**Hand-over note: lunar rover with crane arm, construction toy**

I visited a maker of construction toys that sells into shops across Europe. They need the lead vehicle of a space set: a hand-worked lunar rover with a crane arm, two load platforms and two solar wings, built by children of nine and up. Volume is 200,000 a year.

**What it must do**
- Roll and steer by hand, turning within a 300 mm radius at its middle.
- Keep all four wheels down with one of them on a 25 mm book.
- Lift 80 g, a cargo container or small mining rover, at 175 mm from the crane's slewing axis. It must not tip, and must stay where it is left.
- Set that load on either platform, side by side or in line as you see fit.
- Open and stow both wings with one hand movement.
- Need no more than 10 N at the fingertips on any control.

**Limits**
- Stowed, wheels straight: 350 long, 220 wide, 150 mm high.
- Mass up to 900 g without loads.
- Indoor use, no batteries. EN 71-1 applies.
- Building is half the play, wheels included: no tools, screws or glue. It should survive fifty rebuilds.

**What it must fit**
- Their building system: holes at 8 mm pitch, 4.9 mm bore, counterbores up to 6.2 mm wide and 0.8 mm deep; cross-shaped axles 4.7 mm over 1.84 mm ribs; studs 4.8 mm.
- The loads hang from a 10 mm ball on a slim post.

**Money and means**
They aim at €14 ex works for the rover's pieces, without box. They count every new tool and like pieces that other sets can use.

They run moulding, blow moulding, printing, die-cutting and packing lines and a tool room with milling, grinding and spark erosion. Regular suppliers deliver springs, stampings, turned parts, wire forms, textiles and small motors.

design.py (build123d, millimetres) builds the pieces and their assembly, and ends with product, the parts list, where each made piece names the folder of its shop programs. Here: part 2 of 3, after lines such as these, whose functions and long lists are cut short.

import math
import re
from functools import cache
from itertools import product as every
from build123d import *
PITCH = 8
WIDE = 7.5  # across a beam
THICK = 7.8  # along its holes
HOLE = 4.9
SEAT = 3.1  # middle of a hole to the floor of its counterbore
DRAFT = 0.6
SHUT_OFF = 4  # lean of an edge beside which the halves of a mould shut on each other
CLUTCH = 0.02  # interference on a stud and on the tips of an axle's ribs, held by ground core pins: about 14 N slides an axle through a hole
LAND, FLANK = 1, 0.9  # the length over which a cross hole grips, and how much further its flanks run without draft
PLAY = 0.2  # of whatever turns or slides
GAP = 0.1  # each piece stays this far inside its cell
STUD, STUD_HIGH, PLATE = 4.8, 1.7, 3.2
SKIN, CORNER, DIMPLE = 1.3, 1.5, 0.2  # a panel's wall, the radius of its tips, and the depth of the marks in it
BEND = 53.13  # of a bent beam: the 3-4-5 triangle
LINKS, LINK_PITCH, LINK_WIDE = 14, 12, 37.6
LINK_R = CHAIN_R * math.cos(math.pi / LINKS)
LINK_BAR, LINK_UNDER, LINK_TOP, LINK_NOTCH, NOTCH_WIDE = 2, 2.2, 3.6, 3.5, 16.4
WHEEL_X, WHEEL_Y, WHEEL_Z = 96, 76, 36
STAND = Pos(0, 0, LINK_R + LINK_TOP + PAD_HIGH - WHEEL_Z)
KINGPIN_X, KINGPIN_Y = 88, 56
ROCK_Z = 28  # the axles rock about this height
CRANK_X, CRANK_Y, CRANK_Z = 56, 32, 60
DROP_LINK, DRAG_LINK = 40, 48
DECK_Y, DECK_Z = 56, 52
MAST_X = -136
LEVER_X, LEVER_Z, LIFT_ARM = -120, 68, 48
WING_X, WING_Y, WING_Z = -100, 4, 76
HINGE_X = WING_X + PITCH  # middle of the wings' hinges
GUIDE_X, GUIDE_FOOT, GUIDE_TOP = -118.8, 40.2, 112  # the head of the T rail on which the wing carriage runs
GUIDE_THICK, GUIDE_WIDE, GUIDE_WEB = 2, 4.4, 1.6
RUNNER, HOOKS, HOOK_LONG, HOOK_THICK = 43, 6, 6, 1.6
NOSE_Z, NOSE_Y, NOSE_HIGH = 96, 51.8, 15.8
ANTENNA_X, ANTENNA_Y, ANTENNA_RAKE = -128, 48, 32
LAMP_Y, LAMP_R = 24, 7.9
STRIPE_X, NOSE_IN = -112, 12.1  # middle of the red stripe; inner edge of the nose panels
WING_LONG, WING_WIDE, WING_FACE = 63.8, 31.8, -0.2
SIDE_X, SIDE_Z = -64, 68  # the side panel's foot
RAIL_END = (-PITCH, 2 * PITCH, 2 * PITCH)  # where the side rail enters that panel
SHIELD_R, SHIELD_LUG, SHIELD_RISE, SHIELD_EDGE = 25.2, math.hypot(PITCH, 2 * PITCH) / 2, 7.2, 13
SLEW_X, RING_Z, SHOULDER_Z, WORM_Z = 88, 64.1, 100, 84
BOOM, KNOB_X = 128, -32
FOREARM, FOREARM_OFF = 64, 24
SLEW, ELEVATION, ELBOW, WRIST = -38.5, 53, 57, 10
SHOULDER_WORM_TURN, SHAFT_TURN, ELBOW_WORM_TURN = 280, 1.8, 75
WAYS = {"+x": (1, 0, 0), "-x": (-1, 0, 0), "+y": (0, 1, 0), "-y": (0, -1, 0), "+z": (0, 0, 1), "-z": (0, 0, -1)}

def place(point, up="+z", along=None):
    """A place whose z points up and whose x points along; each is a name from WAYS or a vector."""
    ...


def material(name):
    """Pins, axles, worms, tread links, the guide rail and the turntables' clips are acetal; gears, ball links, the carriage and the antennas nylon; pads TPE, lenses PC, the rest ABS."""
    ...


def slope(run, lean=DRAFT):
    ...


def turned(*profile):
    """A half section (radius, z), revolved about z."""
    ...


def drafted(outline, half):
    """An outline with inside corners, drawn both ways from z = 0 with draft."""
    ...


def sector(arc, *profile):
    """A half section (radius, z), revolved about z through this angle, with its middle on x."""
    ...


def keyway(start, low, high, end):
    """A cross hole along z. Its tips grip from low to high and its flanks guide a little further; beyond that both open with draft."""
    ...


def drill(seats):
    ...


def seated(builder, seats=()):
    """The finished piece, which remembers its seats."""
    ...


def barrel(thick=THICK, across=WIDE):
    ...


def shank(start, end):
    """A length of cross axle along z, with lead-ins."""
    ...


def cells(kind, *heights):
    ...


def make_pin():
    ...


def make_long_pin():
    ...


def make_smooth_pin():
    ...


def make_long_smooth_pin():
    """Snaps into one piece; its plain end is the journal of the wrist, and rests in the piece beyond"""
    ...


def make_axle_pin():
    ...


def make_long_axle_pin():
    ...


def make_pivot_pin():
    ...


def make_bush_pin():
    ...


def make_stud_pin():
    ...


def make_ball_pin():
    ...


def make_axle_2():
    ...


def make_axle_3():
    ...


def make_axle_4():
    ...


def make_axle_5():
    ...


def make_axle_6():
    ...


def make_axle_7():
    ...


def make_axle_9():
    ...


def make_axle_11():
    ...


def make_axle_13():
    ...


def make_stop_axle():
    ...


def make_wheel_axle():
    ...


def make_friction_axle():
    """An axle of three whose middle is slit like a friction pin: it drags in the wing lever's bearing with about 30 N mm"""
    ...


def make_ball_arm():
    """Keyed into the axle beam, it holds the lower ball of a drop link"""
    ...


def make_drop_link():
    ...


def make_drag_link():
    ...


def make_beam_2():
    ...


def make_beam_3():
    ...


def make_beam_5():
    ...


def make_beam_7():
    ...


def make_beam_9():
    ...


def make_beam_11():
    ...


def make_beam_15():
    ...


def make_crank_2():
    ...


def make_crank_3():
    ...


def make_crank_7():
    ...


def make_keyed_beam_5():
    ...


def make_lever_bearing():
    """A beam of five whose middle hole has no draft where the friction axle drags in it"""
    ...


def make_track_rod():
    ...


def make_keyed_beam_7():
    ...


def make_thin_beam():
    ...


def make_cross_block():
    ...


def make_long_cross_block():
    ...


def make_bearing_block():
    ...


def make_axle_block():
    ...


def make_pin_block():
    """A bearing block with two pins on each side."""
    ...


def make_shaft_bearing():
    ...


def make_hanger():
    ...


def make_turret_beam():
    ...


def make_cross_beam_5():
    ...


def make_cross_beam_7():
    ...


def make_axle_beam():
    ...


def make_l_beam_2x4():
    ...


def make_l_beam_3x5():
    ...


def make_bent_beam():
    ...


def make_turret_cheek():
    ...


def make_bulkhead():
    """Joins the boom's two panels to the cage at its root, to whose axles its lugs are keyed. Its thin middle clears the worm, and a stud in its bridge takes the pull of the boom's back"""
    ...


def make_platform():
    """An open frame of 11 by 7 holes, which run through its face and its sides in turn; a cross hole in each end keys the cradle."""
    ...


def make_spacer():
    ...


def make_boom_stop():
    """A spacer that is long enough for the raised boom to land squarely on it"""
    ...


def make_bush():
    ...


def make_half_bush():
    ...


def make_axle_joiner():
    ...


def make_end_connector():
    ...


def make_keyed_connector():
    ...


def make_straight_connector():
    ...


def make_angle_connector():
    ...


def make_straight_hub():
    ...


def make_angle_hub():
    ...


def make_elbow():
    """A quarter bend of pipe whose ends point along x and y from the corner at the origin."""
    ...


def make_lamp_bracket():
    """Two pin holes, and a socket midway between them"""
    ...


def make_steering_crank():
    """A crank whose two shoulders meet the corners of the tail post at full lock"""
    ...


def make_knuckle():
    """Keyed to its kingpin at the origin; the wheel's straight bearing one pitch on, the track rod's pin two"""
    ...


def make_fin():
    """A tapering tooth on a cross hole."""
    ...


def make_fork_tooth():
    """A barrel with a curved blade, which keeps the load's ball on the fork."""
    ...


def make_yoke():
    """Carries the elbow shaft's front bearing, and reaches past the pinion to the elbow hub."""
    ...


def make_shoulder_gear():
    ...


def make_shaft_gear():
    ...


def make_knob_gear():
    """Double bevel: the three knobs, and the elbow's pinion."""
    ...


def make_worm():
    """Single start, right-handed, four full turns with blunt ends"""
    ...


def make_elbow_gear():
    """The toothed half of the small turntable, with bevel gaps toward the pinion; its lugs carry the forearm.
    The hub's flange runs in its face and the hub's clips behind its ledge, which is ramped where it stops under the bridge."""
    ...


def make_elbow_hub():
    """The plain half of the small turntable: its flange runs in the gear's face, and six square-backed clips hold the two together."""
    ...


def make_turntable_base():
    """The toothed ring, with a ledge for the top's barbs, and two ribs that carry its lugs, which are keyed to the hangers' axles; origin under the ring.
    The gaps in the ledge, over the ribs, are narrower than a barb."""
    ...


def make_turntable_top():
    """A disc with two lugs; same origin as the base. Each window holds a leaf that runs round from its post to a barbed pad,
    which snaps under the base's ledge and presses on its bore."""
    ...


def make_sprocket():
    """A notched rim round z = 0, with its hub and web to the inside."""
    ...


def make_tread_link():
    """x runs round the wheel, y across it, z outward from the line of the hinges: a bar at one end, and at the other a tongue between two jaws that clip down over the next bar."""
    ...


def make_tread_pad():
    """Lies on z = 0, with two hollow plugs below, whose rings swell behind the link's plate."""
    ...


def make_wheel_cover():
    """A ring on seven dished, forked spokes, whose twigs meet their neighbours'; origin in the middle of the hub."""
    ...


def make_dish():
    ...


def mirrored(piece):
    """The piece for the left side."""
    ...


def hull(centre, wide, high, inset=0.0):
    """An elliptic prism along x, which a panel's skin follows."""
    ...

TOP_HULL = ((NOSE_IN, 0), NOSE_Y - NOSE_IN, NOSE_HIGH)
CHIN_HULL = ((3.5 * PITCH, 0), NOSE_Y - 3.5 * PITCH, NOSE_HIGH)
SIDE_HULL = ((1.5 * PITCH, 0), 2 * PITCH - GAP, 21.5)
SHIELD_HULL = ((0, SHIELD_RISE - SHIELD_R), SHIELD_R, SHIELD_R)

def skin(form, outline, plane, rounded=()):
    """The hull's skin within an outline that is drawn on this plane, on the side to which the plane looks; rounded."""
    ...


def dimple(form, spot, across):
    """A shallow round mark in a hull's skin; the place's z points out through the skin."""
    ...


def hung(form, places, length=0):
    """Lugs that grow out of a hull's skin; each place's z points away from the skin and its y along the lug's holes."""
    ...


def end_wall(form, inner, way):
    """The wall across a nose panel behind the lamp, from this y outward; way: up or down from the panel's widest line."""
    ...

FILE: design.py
def recess(wide):
    """Lets a barrel's outer end show through a skin."""
    return turned((0, THICK / 2), (wide / 2, THICK / 2), (wide / 2 + GAP, 1.5 * PITCH), (0, 1.5 * PITCH))


def nose_top(outline, x, way, rounded=()):
    """A length of the nose's top skin with two lugs at x, whose sockets open that way; origin at the stripe, level with the widest line."""
    spots = [(x, 2 * PITCH, 1.5 * PITCH), (x, 5 * PITCH, PITCH / 2)]
    with BuildPart() as part:
        add(skin(TOP_HULL, outline, Plane.XY.offset(2 * GAP), rounded))
        add(hung(TOP_HULL, [place(p, "-z", "+y") for p in spots]))
    return part.part, [("socket", place(p, way)) for p in spots]


def make_nose_panel_right():
    post, mast = (ANTENNA_X - STRIPE_X, ANTENNA_Y, PITCH / 2), (MAST_X - STRIPE_X, 2 * PITCH, 1.5 * PITCH)
    shell, seats = nose_top([(-4.1, NOSE_IN), (-4.1, NOSE_Y + 1), (-20.4, NOSE_Y + 1), (-21, 49.2), (-34, 47.8), (-58.5, 16.5), (-54, NOSE_IN)], -PITCH, "+x", rounded=(4, 5, 6))
    seats += [("cross", Pos(post)), ("socket", place(mast, "-y"))]
    with BuildPart() as part:
        add(shell)
        add(hung(TOP_HULL, [place(mast, "-z")]))
        add(end_wall(TOP_HULL, 2.5 * PITCH + 1, 1))
        add(dimple(TOP_HULL, Pos(-2 * PITCH, 2 * PITCH, 0), 3.6), mode=Mode.SUBTRACT)
        with Locations(post):
            add(recess(WIDE + GAP), mode=Mode.SUBTRACT)
            add(barrel(across=WIDE + 0.3))
        drill(seats)
    return seated(part, seats)


def make_nose_stripe_right():
    half = THICK / 2
    shell, seats = nose_top([(half, NOSE_IN), (half, NOSE_Y + 1), (-half, NOSE_Y + 1), (-half, NOSE_IN)], 0, "+x")
    with BuildPart() as part:
        add(shell)
        drill(seats)
    return seated(part, seats)


def tail_notch():
    """The notch just outside a nose tail's outer lug."""
    with BuildPart() as core:
        with BuildSketch(Plane.XY.offset(6.6)):
            with Locations((PITCH, 45.5)):
                Rectangle(4.6, 3)
        extrude(amount=PITCH, taper=-2)
    return core.part


def make_nose_tail_right():
    shell, seats = nose_top([(4.1, NOSE_IN), (30, NOSE_IN), (34, 16.5), (12, 47), (12, NOSE_Y + 1), (4.1, NOSE_Y + 1)], PITCH, "-x", rounded=(1, 2))
    with BuildPart() as part:
        add(shell)
        add(tail_notch(), mode=Mode.SUBTRACT)
        drill(seats)
    return seated(part, seats)


def make_chin_panel_right():
    low, y = -1.5 * PITCH, 4 * PITCH
    post, mast = (ANTENNA_X - STRIPE_X, ANTENNA_Y, -PITCH / 2), MAST_X - STRIPE_X
    seats = [("cross", Pos(post)), ("socket", place((-PITCH, y, low), "+x")), ("socket", place((mast, y, low), "-y")), ("bore", place((mast - PITCH, y, low), "-y"))]
    window = ("bore", place((-PITCH, y + PITCH, -PITCH / 2), "+x"))
    outline = [(-4.1, y - THICK / 2), (-4.1, NOSE_Y + 1), (-19, NOSE_Y + 1), (-22, 47), (-42, 33), (-39, y - THICK / 2)]
    with BuildPart() as part:
        add(skin(CHIN_HULL, [(x, -across) for x, across in outline], Plane((0, 0, -2 * GAP), x_dir=(1, 0, 0), z_dir=(0, 0, -1)), rounded=(4, 5)))
        add(end_wall(CHIN_HULL, y - 2, -1))
        fillet(part.edges(Select.NEW).sort_by(SortBy.LENGTH)[-2:], SKIN / 2)  # both sides of the wall's root
        add(hung(CHIN_HULL, [place((-PITCH, y, low), "+z", "+y")]))
        add(hung(CHIN_HULL, [place((mast - PITCH / 2, y, low))], PITCH))
        with Locations(*[spot for kind, spot in seats[2:]]):
            add(barrel(THICK - 0.6, WIDE - 0.4))
        with Locations(place(post, "-z")):
            add(recess(WIDE + GAP), mode=Mode.SUBTRACT)
            add(barrel(across=WIDE + 0.3))
        drill([*seats, window])
    return seated(part, [*seats, window])


def rail_window():
    """Where the side rail passes the side panel's skin: a cone that opens outward from the end of its socket"""
    r, end = PITCH / 2, 1.5 * PITCH
    return turned((0, THICK / 2), (r, THICK / 2), (r + slope(end - THICK / 2, SHUT_OFF), end), (0, end))


def make_side_panel_right():
    """Origin on the middle plane, level with the foot by which it stands on the chassis."""
    low, rail = 2 * GAP - PITCH / 2, RAIL_END
    outline = [(-20, low), (63, low), (66, 1.8), (60, 8.5), (-3, 18.6), (-12, 19.4), (-20, 19.4)]
    seats = [("socket", place((0, 3 * PITCH, 0), "-z")), ("socket", place(rail, "+y")), ("bore", place((-2 * PITCH, 3 * PITCH - 0.3, 0), "-x")), ("bore", place((-2 * PITCH, 2 * PITCH, 0), "-x"))]
    with BuildPart() as rib:
        with BuildSketch(Plane.XZ.offset(-3.5 * PITCH)):
            with Locations((-PITCH, 9.5)):
                Rectangle(2, 7.4)
        extrude(amount=13, taper=DRAFT)
        add(hull(*SIDE_HULL, SKIN / 2), mode=Mode.INTERSECT)
    with BuildPart() as part:
        add(skin(SIDE_HULL, [(x, -z) for x, z in outline], Plane((0, 17.6, 0), x_dir=(1, 0, 0), z_dir=(0, 1, 0)), rounded=(1, 2, 3)))
        add(dimple(SIDE_HULL, place((-PITCH, 17.6, -1), "+y"), 3.6), mode=Mode.SUBTRACT)
        add(hung(SIDE_HULL, [place((0, 3 * PITCH, 0.15), "-y")]))
        add(hung(SIDE_HULL, [place((-2 * PITCH, 2 * PITCH, 0.1), "-y", "+z")]))
        add(rib.part)
        with Locations(place(rail, "+y")):
            add(rail_window(), mode=Mode.SUBTRACT)
            add(turned((0, -THICK / 2), (WIDE / 2, -THICK / 2), (WIDE / 2 + slope(THICK), THICK / 2), (0, THICK / 2)))
        drill(seats)
    return seated(part, seats)


def shield(outline, x, rounded=()):
    """A length of the turret's shield; z looks outward from the line through its two axle holes."""
    spots = [(x, s * SHIELD_LUG, 0) for s in (-1, 1)]
    seats = [("socket", place(p, "-x")) for p in spots]
    with BuildPart() as part:
        add(skin(SHIELD_HULL, outline, Plane.XY, rounded))
        add(hung(SHIELD_HULL, [place(p, "-z", "+y") for p in spots]))
        drill(seats)
    return seated(part, seats)


def make_shield_middle():
    half = THICK / 2
    return shield([(half, -SHIELD_EDGE), (half, SHIELD_EDGE), (-half, SHIELD_EDGE), (-half, -SHIELD_EDGE)], 0)


def make_shield_right():
    return shield([(4.1, -SHIELD_EDGE), (12.2, -SHIELD_EDGE), (13.5, -6), (25, 9), (24, SHIELD_EDGE), (4.1, SHIELD_EDGE)], PITCH, rounded=(2, 3, 4))


def make_nose_panel_left():
    return mirrored(make_nose_panel_right())


def make_nose_stripe_left():
    return mirrored(make_nose_stripe_right())


def make_nose_tail_left():
    return mirrored(make_nose_tail_right())


def make_chin_panel_left():
    return mirrored(make_chin_panel_right())


def make_side_panel_left():
    return mirrored(make_side_panel_right())


def make_shield_left():
    return mirrored(make_shield_right())


def make_boom_panel():
    """Seven holes by three, smooth toward +z and hollow behind, where the elbow shaft runs."""
    half, end = THICK / 2, 3 * PITCH
    seats = [("round", Pos(x, y, 0)) for x in (-2 * PITCH, 2 * PITCH) for y in (-PITCH, PITCH)]
    for s in (-1, 1):
        seats += [("bore" if x else "socket", place((x, s * PITCH, 0), (0, s, 0))) for x in (-PITCH, 0, PITCH)]
        seats += [("socket" if y else "bore", place((s * end, y, 0), (s, 0, 0))) for y in (-PITCH, 0, PITCH)]
    with BuildPart() as part:
        with BuildSketch():
            Rectangle(7 * PITCH - 2 * GAP, 3 * PITCH - 2 * GAP)
        extrude(amount=half, both=True, taper=DRAFT)
        fillet(part.edges().filter_by(Axis.X).group_by(Axis.Z)[-1], 2)
        with BuildSketch(Plane.XY.offset(-half)):
            Rectangle(5 * PITCH + 0.4, PITCH + 0.4)
        extrude(amount=THICK - 1.25, taper=DRAFT, mode=Mode.SUBTRACT)
        with Locations((0, 0, half)):
            Box(44, 6.4, 0.4, mode=Mode.SUBTRACT)
        for s in (-1, 1):  # each long edge is cut back between the pin holes
            with BuildSketch(Plane.XY.offset(half - 0.45)):
                with Locations((0, s * 11.6)):
                    SlotOverall(3 * PITCH, 5)
            extrude(amount=0.6, taper=-20, mode=Mode.SUBTRACT)
        drill(seats)
    return seated(part, seats)


def make_cradle():
    """The arch under a platform, drawn on its side: y is up, and its ends are held along x."""
    end, sag, half = 4 * PITCH, 9.5, PITCH - GAP
    seats = [("socket", place((s * end, 0, 0), (s, 0, 0))) for s in (-1, 1)]
    with BuildPart() as part:
        with BuildSketch():
            with BuildLine():
                ThreePointArc((1 - end, -3), (0, -sag), (end - 1, -3))
                Line((end - 1, -3), (end - 1, -1))
                ThreePointArc((end - 1, -1), (0, 2 - sag), (1 - end, -1))
                Line((1 - end, -1), (1 - end, -3))
            make_face()
        extrude(amount=half, both=True, taper=DRAFT)
        with Locations(*[spot for kind, spot in seats]):
            Cylinder(THICK / 2, THICK)
        drill(seats)
    return seated(part, seats)


def make_nose_face():
    """A bowed plate with a boss behind it for the upright axle."""
    half, seats = PITCH - GAP, cells("cross", -PITCH / 2, PITCH / 2)
    with BuildPart() as part:
        with BuildSketch(mode=Mode.PRIVATE) as outline:
            with BuildLine():
                ThreePointArc((-6, -15.8), (-11, 0), (-6, 15.8))
                Polyline((-6, 15.8), (-3, 15.8), (-3, 14.3), (-5.2, 14.3))
                ThreePointArc((-5.2, 14.3), (-9.4, 0), (-5.2, -14.3))
                Polyline((-5.2, -14.3), (-3, -14.3), (-3, -15.8), (-6, -15.8))
            make_face()
            Circle(THICK / 2)
            Rectangle(10, 1.4, align=(Align.MAX, Align.CENTER))
        add(drafted(outline.sketch, half))
        add(keyway(-PITCH, -LAND, LAND, PITCH), mode=Mode.SUBTRACT)
    return seated(part, seats)


LENS_SEAT, LAMP_SEAM, LAMP_RIM = 6.4, 7, 9.4  # radius of the lens's spigot; heights of seam and rim above the middle of the lamp's hub


def make_lamp_base():
    """A cup with a seam round it and four notches in its rim."""
    half, seats = THICK / 2, cells("cross", 0)
    rim, notch = LAMP_R - 0.2, LAMP_R - 0.55
    with BuildPart() as part:
        add(turned((0, -half), (WIDE / 2 - slope(THICK), -half), (WIDE / 2, half), (LAMP_R - slope(LAMP_SEAM - half), half), (LAMP_R, LAMP_SEAM), (rim, LAMP_SEAM), (rim, LAMP_RIM),
                   (LENS_SEAT, LAMP_RIM), (LENS_SEAT, LAMP_RIM - 2.5), (LENS_SEAT - 0.6, half + 1.4), (3, half + 1.4), (2.9, half), (0, half)))
        with PolarLocations(0, 4, 45):
            add(sector(30, (notch, LAMP_SEAM + 1), (LAMP_R, LAMP_SEAM + 1), (LAMP_R, LAMP_RIM), (notch, LAMP_RIM)), mode=Mode.SUBTRACT)
        drill(seats)
    return seated(part, seats + [("round", Pos(0, 0, LAMP_RIM))])


def make_lens():
    spigot = LENS_SEAT + CLUTCH
    with BuildPart() as part:
        with BuildSketch(Plane.XZ):
            with BuildLine():
                Polyline((5.2, 1), (5.25, -2), (spigot - 0.2, -2), (spigot, -1.7), (spigot, 0), (LAMP_R, 0), (LAMP_R, 1.4))
                TangentArc((0, 3.7), (LAMP_R, 1.4), tangent=(1, 0))
                Line((0, 3.7), (0, 2.1))
                TangentArc((0, 2.1), (5.2, 1), tangent=(1, 0))
            make_face()
        revolve(axis=Axis.Z)
    return seated(part, cells("plug", 0))


def make_antenna():
    rod = [(0, -6), (2.2, -6), (2.2, -4), (1.8, -4)]
    for z in (-2.6, 0.4, 3.4):
        rod += [(1.8, z), (2.2, z), (2.2, z + 1.6), (1.8, z + 1.6)]
    rod += [(1.6, 6.5), (1.6, 23), (1, 24), (1, 29.5), (1.3, 30), (1.3, 32.2), (1.1, 32.7), (0.6, 33), (0, 33)]
    with BuildPart() as part:
        add(shank(GAP - 3 * PITCH, 0.5))
        add(turned((0, GAP), (3.4, GAP), (3.4, 1.1), (1.9, 1.4), (1.9, 4.6), (0, 4.6)))
        with Locations(Pos(0, 0, 5) * Rot(0, 90 - ANTENNA_RAKE, 0)):
            add(turned(*rod))
    return seated(part, cells("axle", *(-PITCH * (k + 0.5) for k in range(3))))


# ---------------------------------------------------------------- solar wings: x is the hinge, y runs up the wing, the cells look toward +z

WING_ROWS = [PITCH * (k + 1) for k in range(4)]
WING_COLUMNS = [PITCH * (k - 3.5) for k in range(8)]
WING_MIDDLE, WING_BACK = 2.5 * PITCH, WING_FACE - PLATE
TOE_Y, TOE_LONG = 1.6, 10
WING_LEAN = 2.4  # the cam rib falls by so much, and the rising wing leans clear of the spacer over the mast


def stud_socket():
    r, deep = (STUD - CLUTCH) / 2, STUD_HIGH + 0.2
    return turned((0, 0), (r, 0), (r, deep), (0, deep))


def wing_plate(hand):
    """Studs on its face, sockets for the strip along the top row, tubes between the other rows.
    As the wing rises, its toe meets the nose panel from below and tips it open, should its weight not"""
    studs = [(hand * x, y, WING_FACE) for x in WING_COLUMNS for y in WING_ROWS if (x, y) != (WING_COLUMNS[1], WING_ROWS[0])]
    sockets = [(x, WING_ROWS[-1], WING_BACK) for x in WING_COLUMNS[::7]]
    seats = [(kind, place((hand * (HINGE_X - WING_X + s * PITCH), 0, 0), (hand, 0, 0))) for kind, s in (("socket", -1), ("bore", 1))]
    with BuildPart() as part:
        with BuildSketch(Plane.XY.offset(WING_FACE)):
            with Locations((0, WING_MIDDLE)):
                Rectangle(WING_LONG, WING_WIDE)
        extrude(amount=-PLATE, taper=DRAFT)
        with BuildSketch(Plane.XY.offset(WING_BACK)):
            with Locations((0, 2 * PITCH + 0.7)):
                Rectangle(WING_LONG - 3, 3 * PITCH - 1.8)
            with Locations((0, 2 * PITCH)):
                with GridLocations(PITCH, PITCH, 7, 2):
                    Circle(3.25, mode=Mode.SUBTRACT)
                    Circle(STUD / 2 - 0.1)
        extrude(amount=PLATE - 1.2, mode=Mode.SUBTRACT)
        for kind, spot in seats:
            with BuildSketch(Plane.YZ.offset(spot.position.X)):
                Circle(WIDE / 2)
                Polygon((0, WING_FACE), (0, WING_BACK), (5, WING_BACK), (5, WING_FACE), align=None)
            extrude(amount=THICK / 2, both=True)
        with BuildSketch(Plane.XY.offset(WING_FACE)):
            with Locations((hand * WING_COLUMNS[0], TOE_Y + 1.25)):
                Rectangle(4, 4)
        extrude(amount=0.2 - PLATE)
        with BuildSketch(Plane.XY.offset(WING_FACE)):
            with Locations((hand * WING_COLUMNS[0], TOE_Y)):
                Rectangle(4, 1.5)
        extrude(amount=-TOE_LONG, taper=DRAFT)
        with Locations(*studs):
            Cylinder(STUD / 2, STUD_HIGH, align=(Align.CENTER, Align.CENTER, Align.MIN))
        with Locations(*sockets):
            add(stud_socket(), mode=Mode.SUBTRACT)
        drill(seats)
    return seated(part, seats + [("plug", Pos(p)) for p in studs] + [("stud hole", Pos(p)) for p in sockets])


def make_wing_plate_right():
    return wing_plate(1)


def make_wing_plate_left():
    return wing_plate(-1)

def wing_strip(hand):
    """The white plate under the wing's outer edge, with the cam rib on which the wing rides over the nose panel."""
    studs = [(x, WING_ROWS[-1], WING_BACK) for x in WING_COLUMNS[::7]]
    ride = WING_Y - NOSE_IN + 0.02
    with BuildPart() as part:
        with BuildSketch(Plane.XY.offset(WING_BACK)):
            with Locations((0, WING_ROWS[-1])):
                Rectangle(WING_LONG, THICK)
        extrude(amount=-PLATE, taper=DRAFT)
        with BuildSketch(Plane.XY.offset(WING_BACK - PLATE)):
            with Locations((0, WING_ROWS[-1])):
                Rectangle(WING_LONG - 3, STUD)
                with GridLocations(PITCH, 0, 7, 1):
                    Circle(1.5, mode=Mode.SUBTRACT)
        extrude(amount=PLATE - 1.2, mode=Mode.SUBTRACT)
        with BuildPart(mode=Mode.PRIVATE) as rib:
            with BuildSketch(Plane.XY.offset(WING_BACK)):
                with Locations((hand * WING_COLUMNS[1], WING_MIDDLE - 0.5)):
                    Rectangle(2, WING_WIDE + 0.6)
            extrude(amount=ride - WING_BACK, taper=DRAFT)
            with BuildSketch(Plane.YZ):
                Polygon((2, ride), (WING_ROWS[-1] + 2.4, ride), (WING_ROWS[2] - 1, ride + WING_LEAN), (2, ride + WING_LEAN), align=None)
            extrude(amount=WING_LONG, both=True, mode=Mode.SUBTRACT)
        add(rib.part)
        with Locations(*studs):
            Cylinder(STUD / 2, STUD_HIGH, align=(Align.CENTER, Align.CENTER, Align.MIN))
    return seated(part, [("plug", Pos(p)) for p in studs])


def make_wing_strip_right():
    return wing_strip(1)


def make_wing_strip_left():
    return wing_strip(-1)


def make_tile():
    sockets = [(0, s * 1.5 * PITCH, 0) for s in (-1, 1)]
    with BuildPart() as part:
        with BuildSketch():
            Rectangle(THICK, WING_WIDE)
        extrude(amount=PLATE, taper=DRAFT)
        chamfer(part.edges().group_by(Axis.Z)[-1], 0.25)
        with BuildSketch():
            Rectangle(STUD, 2 * PITCH)
        extrude(amount=PLATE - 1.2, mode=Mode.SUBTRACT)
        with Locations(*sockets):
            add(stud_socket(), mode=Mode.SUBTRACT)
    return seated(part, [("stud hole", Pos(p)) for p in sockets])


def make_guide_rail():
    """A T rail whose web is pinned between the masts; drawn on its side, y up, from the head's middle"""
    mast, low, top = MAST_X - GUIDE_X, GUIDE_FOOT, GUIDE_TOP
    edge, heights = mast + WIDE / 2 + PLAY, (44, 60)
    seats = [("round", Pos(mast, z, 0)) for z in heights]
    with BuildPart() as part:
        with BuildSketch():
            Polygon((edge, low), (0, low), (0, top), (-5, top), (edge, 88), align=None)
        extrude(amount=GUIDE_WEB / 2, both=True)
        with BuildSketch():
            with Locations((0, low)):
                Rectangle(GUIDE_THICK, top - low, align=(Align.CENTER, Align.MIN))
            chamfer(vertices().group_by(Axis.Y)[-1], 0.4)
        extrude(amount=GUIDE_WIDE / 2, both=True)
        with Locations(*[spot for kind, spot in seats]):
            add(barrel())
            Box(WIDE, 5, 3, align=(Align.MIN, Align.CENTER, Align.CENTER))
        drill(seats)
    return seated(part, seats)


EYES = [HINGE_X - GUIDE_X + s * 2 * PITCH for s in (-1, 1)]  # of the carriage, behind the rail's head


def hook_places():
    """The lower end of each of the runner's hooks, and its side: they alternate, so that the two halves of the mould form them."""
    return [(GUIDE_FOOT - LEVER_Z + k * (HOOK_LONG + 1), (-1) ** k) for k in range(HOOKS)]


def hook_block(y, side):
    """What a hook is cut from: it stands on the runner's middle plane, and its ends and back lean."""
    root, back = GUIDE_THICK / 2 + GAP + 0.5, GUIDE_THICK / 2 + GAP + HOOK_THICK + slope(GUIDE_WIDE / 2, SHUT_OFF)
    with BuildPart() as block:
        with BuildSketch():
            with Locations((root, y)):
                Rectangle(root + back, HOOK_LONG, align=(Align.MAX, Align.MIN))
        extrude(amount=side * WIDE / 2, taper=SHUT_OFF)
    return block.part


def make_carriage():
    """A long runner on the guide rail, a braced arm with a slot for the lever's pin, and two pairs of eyes for the wings; drawn on its side, y up"""
    r, low, eye = WIDE / 2, GUIDE_FOOT - LEVER_Z, WING_Z - LEVER_Z
    back, under = GUIDE_THICK / 2 + GAP, r - PITCH  # the runner's face; the arm's underside, which rests on the hangers
    near, far = (LEVER_X + reach - GUIDE_X for reach in (2 * PITCH, LIFT_ARM))
    with BuildPart() as part:
        with BuildSketch(mode=Mode.PRIVATE) as outline:
            Polygon((back, low), (back + 3.4, low), (near - 1, under), (far, under), (far, r), (EYES[0], r), (EYES[0], eye + 1), (back + HOOK_THICK, eye + r), (back + HOOK_THICK, low + RUNNER), (back, low + RUNNER), align=None)
            with Locations((far, (under + r) / 2)):
                Circle((r - under) / 2)
        add(drafted(outline.sketch, r))
        with Locations((back, low, 0)):  # the sliding face has no draft
            Box(1, RUNNER, 2 * r, align=(Align.MIN, Align.MIN, Align.CENTER))
        with BuildSketch():
            with Locations(((near + far) / 2, 0)):
                SlotCenterToCenter(far - near, HOLE)
            Polygon((back + 2, low + 6), (near - 4, under), (near - 4, 1.8), (back + 2, 1.8), align=None)
            Polygon((back + 2, r), (EYES[0] - 5, r), (EYES[0] - 5, eye), (back + 2, eye + 1), align=None)
        extrude(amount=r, both=True, taper=-DRAFT, mode=Mode.SUBTRACT)
        for x in EYES:
            with BuildPart() as block:
                with BuildSketch():
                    with Locations((x, eye - 0.1)):
                        Rectangle(THICK, WIDE + 0.2)
                extrude(amount=WING_Y + r, both=True, taper=DRAFT)
                fillet(block.edges().filter_by(Axis.X).filter_by(lambda e: abs(e.center().Z) > WING_Y), r - 0.15)
            with Locations((x, r, 0)):
                Box(THICK - 1, 1.2, 2 * r - 1)
        with Locations(*[place((x, eye, z), "+x") for x in EYES for z in (-WING_Y, WING_Y)]):
            Cylinder(HOLE / 2, THICK + GAP, mode=Mode.SUBTRACT)
        with BuildPart() as hooks:
            for y, side in hook_places():
                add(hook_block(y, side))
            with BuildSketch(Plane.XZ):  # the way of the rail's head and web
                Rectangle(2 * back, GUIDE_WIDE + 2 * GAP)
                Rectangle(PITCH, GUIDE_WEB + 2 * PLAY, align=(Align.MAX, Align.CENTER))
            extrude(amount=RUNNER, both=True, mode=Mode.SUBTRACT)
    return seated(part)


# ---------------------------------------------------------------- the build

COLOURS = {"white": "white", "black": "black", "grey": "#a3a6a9", "dark": "#595d60", "azure": "#0a9fd8", "blue": "#1456b0", "navy": "#14375f", "red": "#c8161d", "tan": "#d8c08c", "yellow": "#f0c020", "clear": "clear #1060e0"}
SIDES, ENDS = {-1: "left", 1: "right"}, {-1: "front", 1: "rear"}
TURRET = Pos(SLEW_X, 0, 0) * Rot(0, 0, SLEW)
BOOM_FRAME = TURRET * Pos(0, 0, SHOULDER_Z) * Rot(0, ELEVATION, 0)
FOREARM_FRAME = BOOM_FRAME * Pos(-BOOM, 0, 0) * Rot(0, ELBOW, 0)
FORK_FRAME = FOREARM_FRAME * Pos(FOREARM, 0, -FOREARM_OFF) * Rot(0, WRIST - ELEVATION - ELBOW, 0)
shape = cache(lambda make: make())
kinds, placed, bodies = {}, {}, {}  # name: (function, colour); copy: (function, place); body: its copies


def X(way):
    return (way, 0, 0)


def Y(way):
    return (0, way, 0)


def Z(way):
    return (0, 0, way)


class Body:
    """What moves as one. Points are hole centres, in the body's frame."""

    def __init__(self, name, frame=Location()):
        self.frame, self.copies = STAND * frame, bodies.setdefault(name, [])

    def at(self, make, colour, spot):
        name = f"{make.__name__[5:].replace('_', ' ').capitalize()} {colour}"
        kinds[name] = (make, colour)
        copy = f"{name}-{1 + sum(c.rpartition('-')[0] == name for c in placed)}"
        placed[copy] = (make, self.frame * spot)
        self.copies.append(copy)
        return copy

    def put(self, make, colour, point, up="+z", along=None):
        """A beam by its first hole, the way its holes look and the way it runs."""
        return self.at(make, colour, place(point, up, along))

    def corner(self, make, colour, point, long, short):
        """An L-shaped piece by its corner and the ways of its two legs."""
        return self.put(make, colour, point, tuple(Vector(WAYS.get(long, long)).cross(Vector(WAYS.get(short, short)))), long)

    def plug(self, make, colour, first, way, along=None):
        """A pin or axle by the first hole that it fills (an axle pin's axle, a long pin's short end) and the way it goes on."""
        lowest = min(spot.position.Z for kind, spot in shape(make).seats)
        return self.at(make, colour, place(first, way, along) * Pos(0, 0, -lowest))

    def across(self, colour, *points):
        """Long pins through the three middle layers, at (x, z)."""
        return [self.plug(make_long_pin, colour, (x, -PITCH, z), "+y") for x, z in points]


def build_chassis(b):
    """Two pairs of rails round the steering shaft, with a raised bay over each axle."""
    for s in SIDES:
        for z in (28, 44):
            b.put(make_beam_15, "black", (-CRANK_X, 8 * s, z), "+y")
        b.put(make_beam_5, "black", (-16, 8 * s, 36), "+y")
        b.put(make_bearing_block, "black", (-8, 16 * s, 36))
        b.plug(make_pin, "black", (0, 8 * s, 36), Y(s))
        b.put(make_beam_7, "dark", (-24, 8 * s, 68))
        b.plug(make_ball_pin, "red", (8, 8 * s, 68), "-z")
    for z in (28, 44):
        b.put(make_cross_beam_5, "black", (-16, 0, z))
        b.across("black", (-8, z), (8, z))
    for e in ENDS:
        b.put(make_bearing_block, "grey", (24 * e, 0, 28), "+y", "+z")
        b.corner(make_l_beam_3x5, "black", (72 * e, 0, 44), X(-e), "+z")
        for x in (KINGPIN_X - 8, KINGPIN_X + 8):
            b.put(make_hanger, "black", (x * e, 0, 60), "+y", "-z")
            b.plug(make_axle_3, "grey", (x * e, -8, 60), "+y")
        b.put(make_shaft_bearing, "black", (104 * e, 0, 52), "+y", "-z")
        b.across("blue", *[(x * e, z) for x, z in ((24, 28), (24, 44), (40, 44), (72, 52), (80, 44), (80, 52), (96, 44), (96, 52), (104, 44), (104, 52))])
        b.put(make_beam_5, "black", (40 * e, 0, 28), "+y", X(e))
        b.across("black", *[(x * e, z) for x, z in ((48, 28), (72, 28), (48, 44), (64, 44))])
        b.put(make_beam_7, "black", (24 * e, -24, DECK_Z), "+z", "+y")
        b.put(make_keyed_beam_5, "grey", (64 * e, -16, 20), "+z", "+y")
        for s in SIDES:
            b.put(make_beam_9, "black", (CRANK_X * e, 8 * s, 52), "+y", X(e))
            b.put(make_beam_7, "black", (64 * e, 8 * s, 44), "+y", X(e))
            # the post that carries a bell crank
            b.corner(make_l_beam_3x5, "black", (CRANK_X * e, 16 * s, CRANK_Z), "-z", X(e))
            b.put(make_bearing_block, "black", (CRANK_X * e, 24 * s, CRANK_Z), "+y", X(e))
            b.plug(make_pin, "black", (72 * e, 16 * s, CRANK_Z), Y(s))
            b.corner(make_l_beam_2x4, "black", (72 * e, 8 * s, 36), X(-e), "-z")
            b.plug(make_pin, "blue", (CRANK_X * e, 8 * s, 36), Y(s))
            for x, z in ((CRANK_X, 28), (CRANK_X, 44), (CRANK_X, 52), (72, 44), (32, 44), (16, 44), (16, 36)):
                b.plug(make_pin, "black", (x * e, 8 * s, z), Y(s))
            # the skid's strut
            b.put(make_cross_block, "black", (72 * e, 16 * s, 44), "+y", X(-e))
            b.plug(make_axle_4, "black", (64 * e, 16 * s, 20), "+z")
            b.put(make_bush, "red", (64 * e, 16 * s, 36))
            b.put(make_spacer, "black", (64 * e, 16 * s, 28))
            # the platform's mount, and the boom's rest
            b.put(make_beam_3, "grey", (16 * e, 16 * s, 36), "+y", "+z")
            b.plug(make_long_pin, "blue", (16 * e, 16 * s, DECK_Z), Y(s))
            b.put(make_spacer, "white", (16 * e, 24 * s, DECK_Z), "+y")
            b.put(make_cross_block, "dark", (32 * e, 16 * s, 44), "+y", X(-e))
            b.plug(make_axle_pin, "grey", (24 * e, 16 * s, 44), "+z")
            b.plug(make_long_pin, "blue", (24 * e, 8 * s, DECK_Z), "+z")
            b.put(make_spacer, "black", (24 * e, 8 * s, 60))
    # the tail
    b.put(make_turntable_base, "black", (SLEW_X, 0, RING_Z))
    b.put(make_crank_3, "black", (120, 0, 60), "+y", "-z")
    b.across("blue", (120, 52))
    b.plug(make_axle_7, "red", (120, -24, 60), "+y")
    for s in SIDES:
        b.put(make_beam_5, "dark", (SLEW_X, 16 * s, 60), "+y")
        b.plug(make_pin, "black", (SLEW_X, 8 * s, 60), Y(s))
        b.put(make_spacer, "black", (120, 8 * s, 60), "+y")
        b.corner(make_elbow, "dark", (120, 32 * s, 60), Y(-s), "-z")


def build_platform(b, s):
    """A frame with a red locator at each corner, and a cradle under it."""
    b.put(make_platform, "white", (0, DECK_Y * s, DECK_Z))
    b.put(make_cradle, "white", (0, DECK_Y * s, DECK_Z), "-y")
    for e in ENDS:
        b.plug(make_axle_2, "black", (32 * e, DECK_Y * s, DECK_Z), X(e))
        for y, inward in (((DECK_Y - 24) * s, s), ((DECK_Y + 24) * s, -s)):
            inner = y + 8 * inward
            b.plug(make_pin, "black", (40 * e, y, DECK_Z), "+z")
            b.put(make_cross_block, "grey", (40 * e, y, DECK_Z + 8), "+z", Y(inward))
            b.plug(make_pin, "black", (32 * e, y, DECK_Z), Y(inward))
            b.put(make_cross_block, "grey", (32 * e, inner, DECK_Z), "+y", "+z")
            b.plug(make_long_axle_pin, "black", (40 * e, inner, DECK_Z + 8), X(-e))
            b.put(make_spacer, "red", (24 * e, inner, DECK_Z + 8), "+x")


def build_nose(b):
    m, strut = MAST_X, Vector(1, 0, 0).rotate(Axis.Y, BEND - 90)
    b.across("black", (m, 44), (m, 52))
    b.across("blue", (-72, 60), (m, 116), (m - 8, 60), (m - 8, 84), (m - 24, 108), (m - 32, 108), (m, 60))
    b.plug(make_bush_pin, "red", (m, -8, 36), "-y")
    b.plug(make_pin, "red", (m, 8, 36), "+y")
    b.put(make_guide_rail, "black", (GUIDE_X, 0, 0), "-y")
    b.corner(make_l_beam_2x4, "black", (m - 8, 0, 52), "+z", "+x")
    b.put(make_beam_2, "black", (m - 8, 0, 84), "+y")
    b.plug(make_axle_9, "black", (m, -32, 84), "+y")
    b.put(make_straight_connector, "dark", (m - 24, 0, 84), "+z", "+y")
    # the pipe on top, and the face that hangs from it
    b.put(make_cross_block, "grey", (m, 0, 116), "+y", "+z")
    b.plug(make_long_axle_pin, "black", (m - 8, 0, 124), "+x")
    b.put(make_spacer, "dark", (m + 8, 0, 124), "+x")
    b.corner(make_elbow, "dark", (m - 16, 0, 124), "+x", "-z")
    b.plug(make_axle_4, "black", (m - 16, 0, 92), "+z")
    b.put(make_long_cross_block, "dark", (m - 32, 0, 108), "+y")
    b.put(make_nose_face, "dark", (m - 16, 0, NOSE_Z))
    panels = {-1: (make_nose_panel_left, make_nose_stripe_left, make_nose_tail_left, make_chin_panel_left, make_side_panel_left),
              1: (make_nose_panel_right, make_nose_stripe_right, make_nose_tail_right, make_chin_panel_right, make_side_panel_right)}
    for s in SIDES:
        out = Y(s)
        # frame and bumper
        b.put(make_beam_11, "black", (m, 8 * s, 36), "+y", "+z")
        b.put(make_beam_5, "grey", (m - 8, 8 * s, 52), "+y", "+z")
        b.put(make_beam_3, "white", (m - 32, 8 * s, 108), "+y")
        b.put(make_beam_7, "black", (-120, 8 * s, 60), "+y")
        b.put(make_beam_5, "dark", (-120, 16 * s, 60), "+y")
        b.put(make_beam_3, "dark", (-96, 24 * s, 60), "+y")
        b.put(make_lever_bearing, "black", (m, 16 * s, LEVER_Z), "+y")
        b.corner(make_bent_beam, "black", (-104, 24 * s, 60), "+z", "-x")
        b.corner(make_l_beam_2x4, "dark", (m, 16 * s, 36), tuple(strut), (-strut.Z, 0, strut.X))
        b.plug(make_axle_pin, "blue", Vector(m, 24 * s, 36) + strut * 16, Y(-s), tuple(strut))
        b.plug(make_axle_pin, "blue", Vector(m, 16 * s, 36) + strut * 24, out, tuple(strut))
        for x, y, z in ((-120, 8, 60), (-96, 16, 60), (m, 8, LEVER_Z), (-104, 16, LEVER_Z)):
            b.plug(make_pin, "black", (x, y * s, z), out)
        b.plug(make_long_pin, "black", (-104, 8 * s, 60), out)
        for x, z in ((-88, 60), (m, 76), (m, 92), (m, 100)):
            b.plug(make_long_pin, "blue", (x, 8 * s, z), out)
        b.put(make_cross_block, "grey", (m, 16 * s, 76), "+y", "-x")
        b.put(make_spacer, "grey", (m, 24 * s, 76), "+y")
        # lamp
        b.put(make_beam_2, "red", (m, 16 * s, 92), "+y", "+z")
        b.put(make_lamp_bracket, "grey", (m, LAMP_Y * s, NOSE_Z), "+y", "-x")
        b.plug(make_axle_2, "black", (m - 8, LAMP_Y * s, NOSE_Z), "-x")
        b.put(make_lamp_base, "dark", (m - 16, LAMP_Y * s, NOSE_Z), "-x")
        b.put(make_lens, "clear", (m - 16 - LAMP_RIM, LAMP_Y * s, NOSE_Z), "-x")
        # rail round the front
        b.put(make_bush, "red", (m, 16 * s, 84), "+y")
        b.put(make_keyed_connector, "grey", (m, 24 * s, 84), "+y", "-x")
        b.plug(make_axle_2, "red", (m - 8, 24 * s, 84), "-x")
        b.corner(make_elbow, "dark", (m - 24, 24 * s, 84), "+x", Y(-s))
        b.plug(make_axle_2, "red", (m - 24, 8 * s, 84), out)
        # rail along the side
        b.plug(make_axle_2, "red", (-120, 32 * s, 84), "+x")
        b.put(make_straight_connector, "dark", (-104, 32 * s, 84), "+y")
        b.plug(make_axle_2, "red", (-104, 24 * s, 84), out)
        b.put(make_straight_hub, "dark", (-88, 32 * s, 84), "+y")
        b.corner(make_elbow, "dark", (-72, 32 * s, 84), "-x", Y(-s))
        b.plug(make_axle_2, "red", (-72, 16 * s, 84), out)
        # panels and antenna
        for make, colour in zip(panels[s], ("white", "red", "azure", "white")):
            b.put(make, colour, (STRIPE_X, 0, NOSE_Z))
        b.put(panels[s][-1], "white", (SIDE_X, 0, SIDE_Z))
        b.plug(make_axle_pin, "tan", (SIDE_X, 24 * s, SIDE_Z), "-z")
        b.plug(make_axle_pin, "blue", (m, 16 * s, 108), Y(-s))
        for y, z in ((16, 108), (40, 100)):
            b.plug(make_axle_3, "black", (STRIPE_X - 8, y * s, z), "+x")
        b.put(make_bush, "black", (ANTENNA_X, ANTENNA_Y * s, 108))
        b.put(make_antenna, "black", (ANTENNA_X, ANTENNA_Y * s, 112))


def build_wings():
    """The lever's arms lift the carriage, and the wings fall open over the nose panels."""
    b = Body("wing lever")
    b.plug(make_friction_axle, "yellow", (LEVER_X, -24, LEVER_Z), "+y")
    b.plug(make_axle_3, "yellow", (LEVER_X, 8, LEVER_Z), "+y")
    b.plug(make_axle_3, "black", (LEVER_X + LIFT_ARM, -8, LEVER_Z), "+y")
    Body("carriage").put(make_carriage, "black", (GUIDE_X, 0, LEVER_Z), "-y")
    for s, plate, strip in ((-1, make_wing_plate_left, make_wing_strip_left), (1, make_wing_plate_right, make_wing_strip_right)):
        b.put(make_keyed_beam_7, "black", (LEVER_X, 8 * s, LEVER_Z), "+y")
        b.put(make_crank_3, "black", (LEVER_X, 24 * s, LEVER_Z), "+y", "-x")
        b.plug(make_pin, "tan", (LEVER_X - 16, 24 * s, LEVER_Z), Y(s))
        b.put(make_spacer, "red", (LEVER_X - 16, 32 * s, LEVER_Z), "+y")
        wing = Body(f"{SIDES[s]} wing", place((WING_X, WING_Y * s, WING_Z), Y(-s), X(s)))
        wing.put(plate, "black", (0, 0, 0))
        wing.put(strip, "white", (0, 0, 0))
        wing.put(make_axle_5, "black", ((HINGE_X - WING_X) * s, 0, 0), "+x")
        for k, x in enumerate(WING_COLUMNS[:1] + WING_COLUMNS[2:]):  # the second column stays bare beside the guide rail's head
            wing.put(make_tile, "navy" if k else "black", (x * s, WING_MIDDLE, WING_FACE))


def build_running_gear():
    """Two rocking axles, tied against each other by the bell cranks, and the steering of all four wheels."""
    shaft = Body("steering shaft")
    shaft.plug(make_axle_11, "yellow", (-120, 0, WHEEL_Z), "+x")
    shaft.plug(make_axle_9, "yellow", (-32, 0, WHEEL_Z), "+x")
    shaft.plug(make_axle_13, "yellow", (40, 0, WHEEL_Z), "+x")
    shaft.put(make_bush, "red", (128, 0, WHEEL_Z), "+x")
    shaft.put(make_knob_gear, "black", (136, 0, WHEEL_Z), "+x")
    for s, side in SIDES.items():
        tie = Body(f"{side} tie")
        tie.put(make_beam_15, "dark", (-CRANK_X, 24 * s, CRANK_Z - 32), "+y")
        tie.plug(make_smooth_pin, "grey", (-CRANK_X, 24 * s, CRANK_Z - 32), Y(s))
    for e, end in ENDS.items():
        x, rod_x = KINGPIN_X * e, (KINGPIN_X + 16) * e
        shaft.put(make_axle_joiner, "yellow", (36 * e, 0, WHEEL_Z), "+x")
        shaft.put(make_steering_crank if e > 0 else make_crank_2, "grey", (120 * e, 0, WHEEL_Z), "+x", "-z")
        shaft.plug(make_ball_pin, "black", (120 * e, 0, ROCK_Z), X(e))
        Body(f"{end} drag link").put(make_drag_link, "black", (112 * e, DRAG_LINK / 2, ROCK_Z), "+x", "+y")
        beam, rod = Body(f"{end} axle"), Body(f"{end} track rod")
        for z in (20, ROCK_Z):
            beam.put(make_axle_beam, "black", (x, -KINGPIN_Y, z), "+z", "+y")
        beam.put(make_axle_3, "grey", (x, 0, ROCK_Z), X(e))
        rod.put(make_track_rod, "black", (rod_x, -KINGPIN_Y, 20), "+z", "+y")
        rod.plug(make_ball_pin, "black", (rod_x, DRAG_LINK, ROCK_Z), X(-e))
        for s, side in SIDES.items():
            name, y = f"{end} {side}", KINGPIN_Y * s
            beam.put(make_beam_3, "black", (x, 24 * s, 36), "+z", Y(s))
            beam.put(make_cross_beam_5, "black", (x, 24 * s, 44), "+z", Y(s))
            beam.plug(make_long_pin, "blue", (x, 40 * s, 28), "+z")
            beam.plug(make_long_pin, "blue", (x, 24 * s, 20), "+z")
            beam.plug(make_pin, "black", (x, 8 * s, 20), "+z")
            # a strap beside the kingpin ties the upper arm to the axle beam, so that the wheel's load goes through pins in shear
            beam.put(make_beam_3, "black", (x - 8 * e, 48 * s, ROCK_Z), "+x", "+z")
            beam.plug(make_axle_pin, "black", (x, 48 * s, ROCK_Z), X(-e))
            beam.plug(make_pin, "black", (x, 48 * s, 44), X(-e))
            beam.put(make_ball_arm, "red", (x - 4 * e, 48 * s, CRANK_Z - DROP_LINK), X(e), Y(-s))
            rod.put(make_bearing_block, "red" if e > 0 else "dark", (rod_x, 40 * s, 28), "+z", Y(s))
            rod.plug(make_pin, "black", (rod_x, 40 * s, 20), "+z")
            rod.plug(make_stop_axle, "tan", (rod_x, y, WHEEL_Z), "-z")
            knuckle = Body(f"{name} knuckle")
            knuckle.corner(make_knuckle, "dark", (x, y, WHEEL_Z), X(e), Y(s))
            knuckle.plug(make_axle_4, "tan", (x, y, 20), "+z")
            crank = Body(f"{name} crank")
            crank.corner(make_l_beam_3x5, "dark", (CRANK_X * e, CRANK_Y * s, CRANK_Z), "-z", X(e))
            crank.plug(make_pivot_pin, "grey", (CRANK_X * e, 8 * s, CRANK_Z), Y(s))
            crank.put(make_bush, "black", (CRANK_X * e, 8 * s, CRANK_Z), "+y")
            crank.plug(make_ball_pin, "red", ((CRANK_X + 16) * e, CRANK_Y * s, CRANK_Z), Y(-s))
            if e > 0:
                crank.plug(make_axle_pin, "grey", (CRANK_X, 24 * s, CRANK_Z - 32), Y(s))
            Body(f"{name} link").put(make_drop_link, "grey", ((CRANK_X + 16) * e, (CRANK_Y + 8) * s, CRANK_Z - DROP_LINK / 2), "+y", "+z")
            build_wheel(Body(f"{name} wheel", place((WHEEL_X * e, WHEEL_Y * s, WHEEL_Z), Y(s))))


def build_wheel(b):
    b.put(make_wheel_axle, "red", (0, 0, -PITCH / 2))
    b.put(make_sprocket, "black", (0, 0, 0))
    b.put(make_wheel_cover, "white", (0, 0, PITCH / 2))
    b.put(make_dish, "white", (0, 0, 1.5 * PITCH))
    for k in range(LINKS):
        link = Rot(0, 0, 360 * (k + 0.5) / LINKS) * place((LINK_R, 0, 0), "+x", "+y")
        b.at(make_tread_link, "white", link)
        b.at(make_tread_pad, "azure", link * Pos(0, 0, LINK_TOP))


def build_turret():
    b = Body("turret", TURRET)
    b.put(make_turntable_top, "black", (0, 0, RING_Z))
    for x, low, high in ((-16, "grey", make_axle_3), (16, "yellow", make_axle_5)):
        b.put(make_axle_block, "grey", (x, 0, 76), "+x", "+z")
        b.plug(make_axle_5, low, (x, -16, 76), "+y")
        b.put(high, "yellow" if x < 0 else "grey", (x, 0, 92), "+y")
    b.put(make_straight_connector, "dark", (32, 0, WORM_Z), "+x", "+y")
    # the rail round the back
    b.put(make_beam_7, "white", (24, -24, 100), "+x", "+y")
    b.put(make_straight_connector, "dark", (40, 0, 100), "+x", "+y")
    b.plug(make_long_pin, "blue", (24, 0, 100), "+x")
    b.put(make_spacer, "grey", (32, 0, 100), "+x")
    for s in SIDES:
        out = Y(s)
        b.corner(make_turret_cheek, "black", (0, 8 * s, SHOULDER_Z), "+x", "+z")
        b.put(make_keyed_beam_5, "black", (-16, 16 * s, 76), "+y")
        b.put(make_crank_7, "white", (32, 16 * s, WORM_Z), "+y", "-x")
        b.put(make_turret_beam, "white", (-16, 24 * s, WORM_Z), "+y")
        b.put(make_beam_3, "white", (24, 8 * s, 76), "+y", "+z")
        for z in (76, 92):
            b.put(make_spacer, "white", (24, 16 * s, z), "+y")
            b.plug(make_pin, "blue", (24, 8 * s, z), out)
        b.put(make_bush, "white", (16, 16 * s, 92), "+y")
        b.plug(make_axle_2, "red", (32, 8 * s, WORM_Z), out)
        b.plug(make_pin, "black", (24, 8 * s, WORM_Z), out)
        b.plug(make_pin, "black", (0, 16 * s, WORM_Z), out)
        b.plug(make_axle_pin, "blue", (8, 24 * s, 92), "-z")
        b.corner(make_elbow, "dark", (8, 24 * s, 100), "+x", "-z")
        b.plug(make_axle_3, "black", (16, 24 * s, 100), "+x")
        b.corner(make_elbow, "dark", (40, 24 * s, 100), "-x", Y(-s))
        b.plug(make_axle_2, "red", (40, 8 * s, 100), out)
        b.plug(make_pin, "black", (16, 16 * s, 100), "+x")
        b.put(make_boom_stop, "white", (16, 16 * s, 100), "-x")
        # the shield: two tapered ends and a plain middle
        middle, normal = (0, 36 * s, 92), (0, 2 * s, 1)
        b.put(make_shield_middle, "white", middle, normal, "+x")
        b.plug(make_axle_3, "blue", (-8, 32 * s, 100), "+x", normal)
        b.plug(make_pivot_pin, "blue", (-8, 40 * s, WORM_Z), "+x", normal)
        b.put(make_end_connector, "black", (16, 40 * s, WORM_Z), "+x", Y(-s))
        b.plug(make_axle_pin, "blue", (16, 32 * s, WORM_Z), Y(-s))
        b.put(make_spacer, "black", (-16, 32 * s, WORM_Z), "+y")
        b.plug(make_pin, "blue", (-16, 24 * s, WORM_Z), out)
        for e in ENDS:
            b.plug(make_bush_pin, "red", (8 * e, 16 * s, 76), Y(-s))
            b.plug(make_pin, "black", (16 * e, 8 * s, WORM_Z), out)
            b.put(make_shield_right if s > 0 else make_shield_left, "white", middle, normal, X(e))
    worm = Body("shoulder knob", TURRET * place((0, 0, WORM_Z), "+x") * Rot(0, 0, SHOULDER_WORM_TURN))
    build_worm(worm, make_axle_9, "red", 48)
    worm.put(make_bush, "red", (0, 0, 40))


def build_worm(b, make_axle, colour, knob):
    """A worm at the origin, between two half bushes that take its thrust, with a knob further up its axle."""
    b.plug(make_axle, colour, (0, 0, -16), "+z")
    b.put(make_worm, "grey", (0, 0, 0))
    for z in (-10, 10):
        b.put(make_half_bush, "yellow", (0, 0, z))
    b.put(make_knob_gear, "black", (0, 0, knob))

def build_boom():
    b = Body("boom", BOOM_FRAME)
    b.put(make_axle_5, "grey", (0, 0, 0), "+y")
    b.put(make_shoulder_gear, "dark", (0, 0, 0), "+y")
    b.put(make_bulkhead, "white", (-40, 0, 0), "+x", "+y")
    for s in SIDES:
        y, z = 16 * s, 8 * s
        # the cage at the root
        b.put(make_long_cross_block, "dark", (-16, y, 0))
        b.put(make_keyed_beam_5, "white", (-40, y, 8))
        b.put(make_beam_5, "white", (-40, y, -8))
        b.put(make_beam_5, "white", (KNOB_X, -16, 2 * z), "+z", "+y")
        b.plug(make_axle_3, "red", (-8, y, -8), "+z")
        b.plug(make_long_pin, "blue", (-16, y, -8), "+z")
        b.plug(make_axle_4, "grey", (-24, y, -8), "+z")
        b.plug(make_axle_3, "black", (-40, y, -8), "+z")
        b.put(make_bush, "white", (-24, y, 0))
        b.put(make_fin, "white", (-24, y, 16))
        for way in (-1, 1):
            b.plug(make_pin, "black", (KNOB_X, y, 8 * way), Z(way))
            b.plug(make_axle_pin, "blue", (-48, 8 * s, 8 * way), "+x")
        # spine, panels and back
        b.put(make_cross_beam_7, "grey", (-48, 0, z), "+z", "-x")
        b.put(make_boom_panel, "white", (-72, 8 * s, 0), Y(s))
        b.across("grey", (-56, z))
        b.across("blue", (-88, z))
        b.put(make_beam_7, "azure", (-88, 8 * s, 16), "+y")
        b.plug(make_axle_pin, "black", (-72, 8 * s, -8), "-z")
        # the head
        b.plug(make_axle_pin, "blue", (-96, -8, z), "-x")
        b.plug(make_axle_2, "red", (-96, 8, z), "-x")
        b.put(make_thin_beam, "white", (-BOOM - 8, 8, 6 * s))
    b.put(make_long_cross_block, "dark", (-40, 0, 16), "+z", "-x")
    b.plug(make_axle_3, "black", (-56, -8, 16), "+y")
    b.put(make_pin_block, "grey", (-80, 0, 16))
    for x, colour in ((-48, "black"), (-64, "grey"), (-80, "red"), (-96, "red")):
        b.plug(make_pin, colour, (x, 0, 8), "+z")
    b.put(make_beam_3, "white", (-72, -8, -16), "+z", "+y")
    b.put(make_thin_beam, "grey", (-96, 0, -14))
    for x in (-96, -80):
        b.put(make_axle_2, "red", (x, 0, -8))
        b.put(make_half_bush, "yellow", (x, 0, -2))
    b.put(make_beam_3, "white", (-104, -8, -8), "+x", "+z")
    b.put(make_yoke, "black", (-104, 8, 0), "+y", "-x")
    b.corner(make_l_beam_2x4, "azure", (-96, 8, 16), "-x", "-y")
    for x, y in ((-40, 0), (-112, 8)):
        b.plug(make_stud_pin, "tan", (x, y, 16), "+z")
    b.plug(make_axle_4, "grey", (8 - BOOM, 8, -8), "+z")
    b.put(make_axle_2, "red", (-BOOM - 8, 8, 0))
    b.put(make_elbow_hub, "grey", (-BOOM, 8, 0), "+y")
    build_worm(Body("elbow knob", BOOM_FRAME * Pos(KNOB_X, 0, 0) * Rot(0, 0, ELBOW_WORM_TURN)), make_axle_6, "red", 24)
    shaft = Body("elbow shaft", BOOM_FRAME * place((0, 8, 0), "-x") * Rot(0, 0, SHAFT_TURN))
    shaft.plug(make_axle_11, "yellow", (0, 0, -KNOB_X), "+z")
    shaft.put(make_shaft_gear, "dark", (0, 0, -KNOB_X))
    shaft.put(make_knob_gear, "black", (0, 0, BOOM - 16))


def build_forearm():
    b, off = Body("forearm", FOREARM_FRAME), -FOREARM_OFF
    b.put(make_elbow_gear, "black", (0, 0, 0), "-y")
    for z in (-8, 8):
        b.put(make_axle_block, "grey", (-8, -8, z), "+y")
    b.plug(make_axle_4, "dark", (-8, -8, 8), "-z")
    b.plug(make_axle_5, "dark", (8, -8, 8), "-z")
    b.put(make_cross_beam_7, "white", (-8, -8, -16))
    b.corner(make_l_beam_2x4, "white", (0, -16, -16), "+z", "+x")
    b.plug(make_axle_pin, "blue", (0, -16, 8), "+y")
    b.put(make_cross_block, "grey", (16, -8, off), "+y", "-x")
    b.put(make_bearing_block, "grey", (24, -8, off))
    b.put(make_beam_7, "azure", (16, 0, off), "+y")
    for first, way in (((0, -16, -8), "+y"), ((0, -16, -16), "+y"), ((16, -8, off), "+y"), ((32, -8, off), "+y"), ((24, -8, off), "+z"), ((40, -8, off), "+z")):
        b.plug(make_pin, "black", first, way)
    fork = Body("fork", FORK_FRAME)
    fork.plug(make_long_smooth_pin, "grey", (0, -8, 0), "+y")
    fork.put(make_beam_3, "white", (8, 0, -24), "+y", "+z")
    fork.across("blue", (8, -8), (8, -24))
    for s in SIDES:
        y = 8 * s
        fork.put(make_long_cross_block, "dark", (0, y, 8), "+y", "-z")
        fork.plug(make_stud_pin, "grey", (0, y, 8), Y(-s))
        fork.corner(make_angle_hub, "grey", (8, y, -8), "-x", "-z")
        fork.corner(make_angle_connector, "grey", (8, y, -24), "-x", "+z")
        fork.plug(make_axle_2, "red", (0, y, -24), "-x")
        fork.corner(make_fork_tooth, "red", (-8, y, -24), "+z", Y(-s))


def build():
    chassis = Body("chassis")
    build_chassis(chassis)
    build_nose(chassis)
    for s in SIDES:
        build_platform(chassis, s)
    build_wings()
    build_running_gear()
    build_turret()
    build_boom()
    build_forearm()


# ---------------------------------------------------------------- what holds, what moves

FITS = {("pin", "round"): "snap", ("pin", "side"): "snap", ("axle", "cross"): "press", ("axle", "socket"): "press", ("plug", "round"): "press", ("plug", "stud hole"): "press"}


def piece(make, colour):
    folder = make.__name__[5:]
    return {"folder": folder, "material": material(folder), "finish": f"{COLOURS[colour]} plastic"}


def copies(name):
    return [spot * shape(make) for copy, (make, spot) in placed.items() if copy.rpartition("-")[0] == name]


def find(body, make, k=0):
    return [copy for copy in bodies[body] if placed[copy][0] is make][k]


def joins():
    """Every pin, axle and stud with the piece in whose hole it sits, and the snaps of the treads, the ball links and the turntables."""
    seats = [(copy, kind, tuple((spot * seat).position)) for copy, (make, spot) in placed.items() for kind, seat in shape(make).seats]
    plugs, holes = ([seat for seat in seats if seat[1] in kind] for kind in zip(*FITS))
    found = {(a, b): FITS[plug, hole] for a, plug, p in plugs for b, hole, q in holes if (plug, hole) in FITS and a != b and math.dist(p, q) < (SEAT if plug == "plug" else PITCH / 2)}
    for body in bodies:
        links = [copy for copy in bodies[body] if placed[copy][0] is make_tread_link]
        found |= dict.fromkeys(zip(links, links[1:] + links[:1]), "snap")
    for e, end in ENDS.items():
        for k, side in enumerate(SIDES.values()):
            link = find(f"{end} {side} link", make_drop_link)
            found[link, find(f"{end} {side} crank", make_ball_pin)] = found[link, find(f"{end} axle", make_ball_arm, k)] = "snap"
        link = find(f"{end} drag link", make_drag_link)
        found[link, find("steering shaft", make_ball_pin, e > 0)] = found[link, find(f"{end} track rod", make_ball_pin)] = "snap"
    found[find("turret", make_turntable_top), find("chassis", make_turntable_base)] = "snap"
    found[find("boom", make_elbow_hub), find("forearm", make_elbow_gear)] = "snap"
    return [[a, b, how] for (a, b), how in found.items()]


def joint(name, on, moves, at, axis, frame=Location(), kind="hinge", **more):
    spot = STAND * frame * place(at, axis)
    return {"name": name, "type": kind, "on": on, "moves": moves, "at": list(spot.position), "axis": list(Plane(spot).z_dir), **more}


def loop(first, second, at, axis, **more):
    return {"between": [first, second], "at": list((STAND * Pos(at)).position), "axis": WAYS[axis], **more}
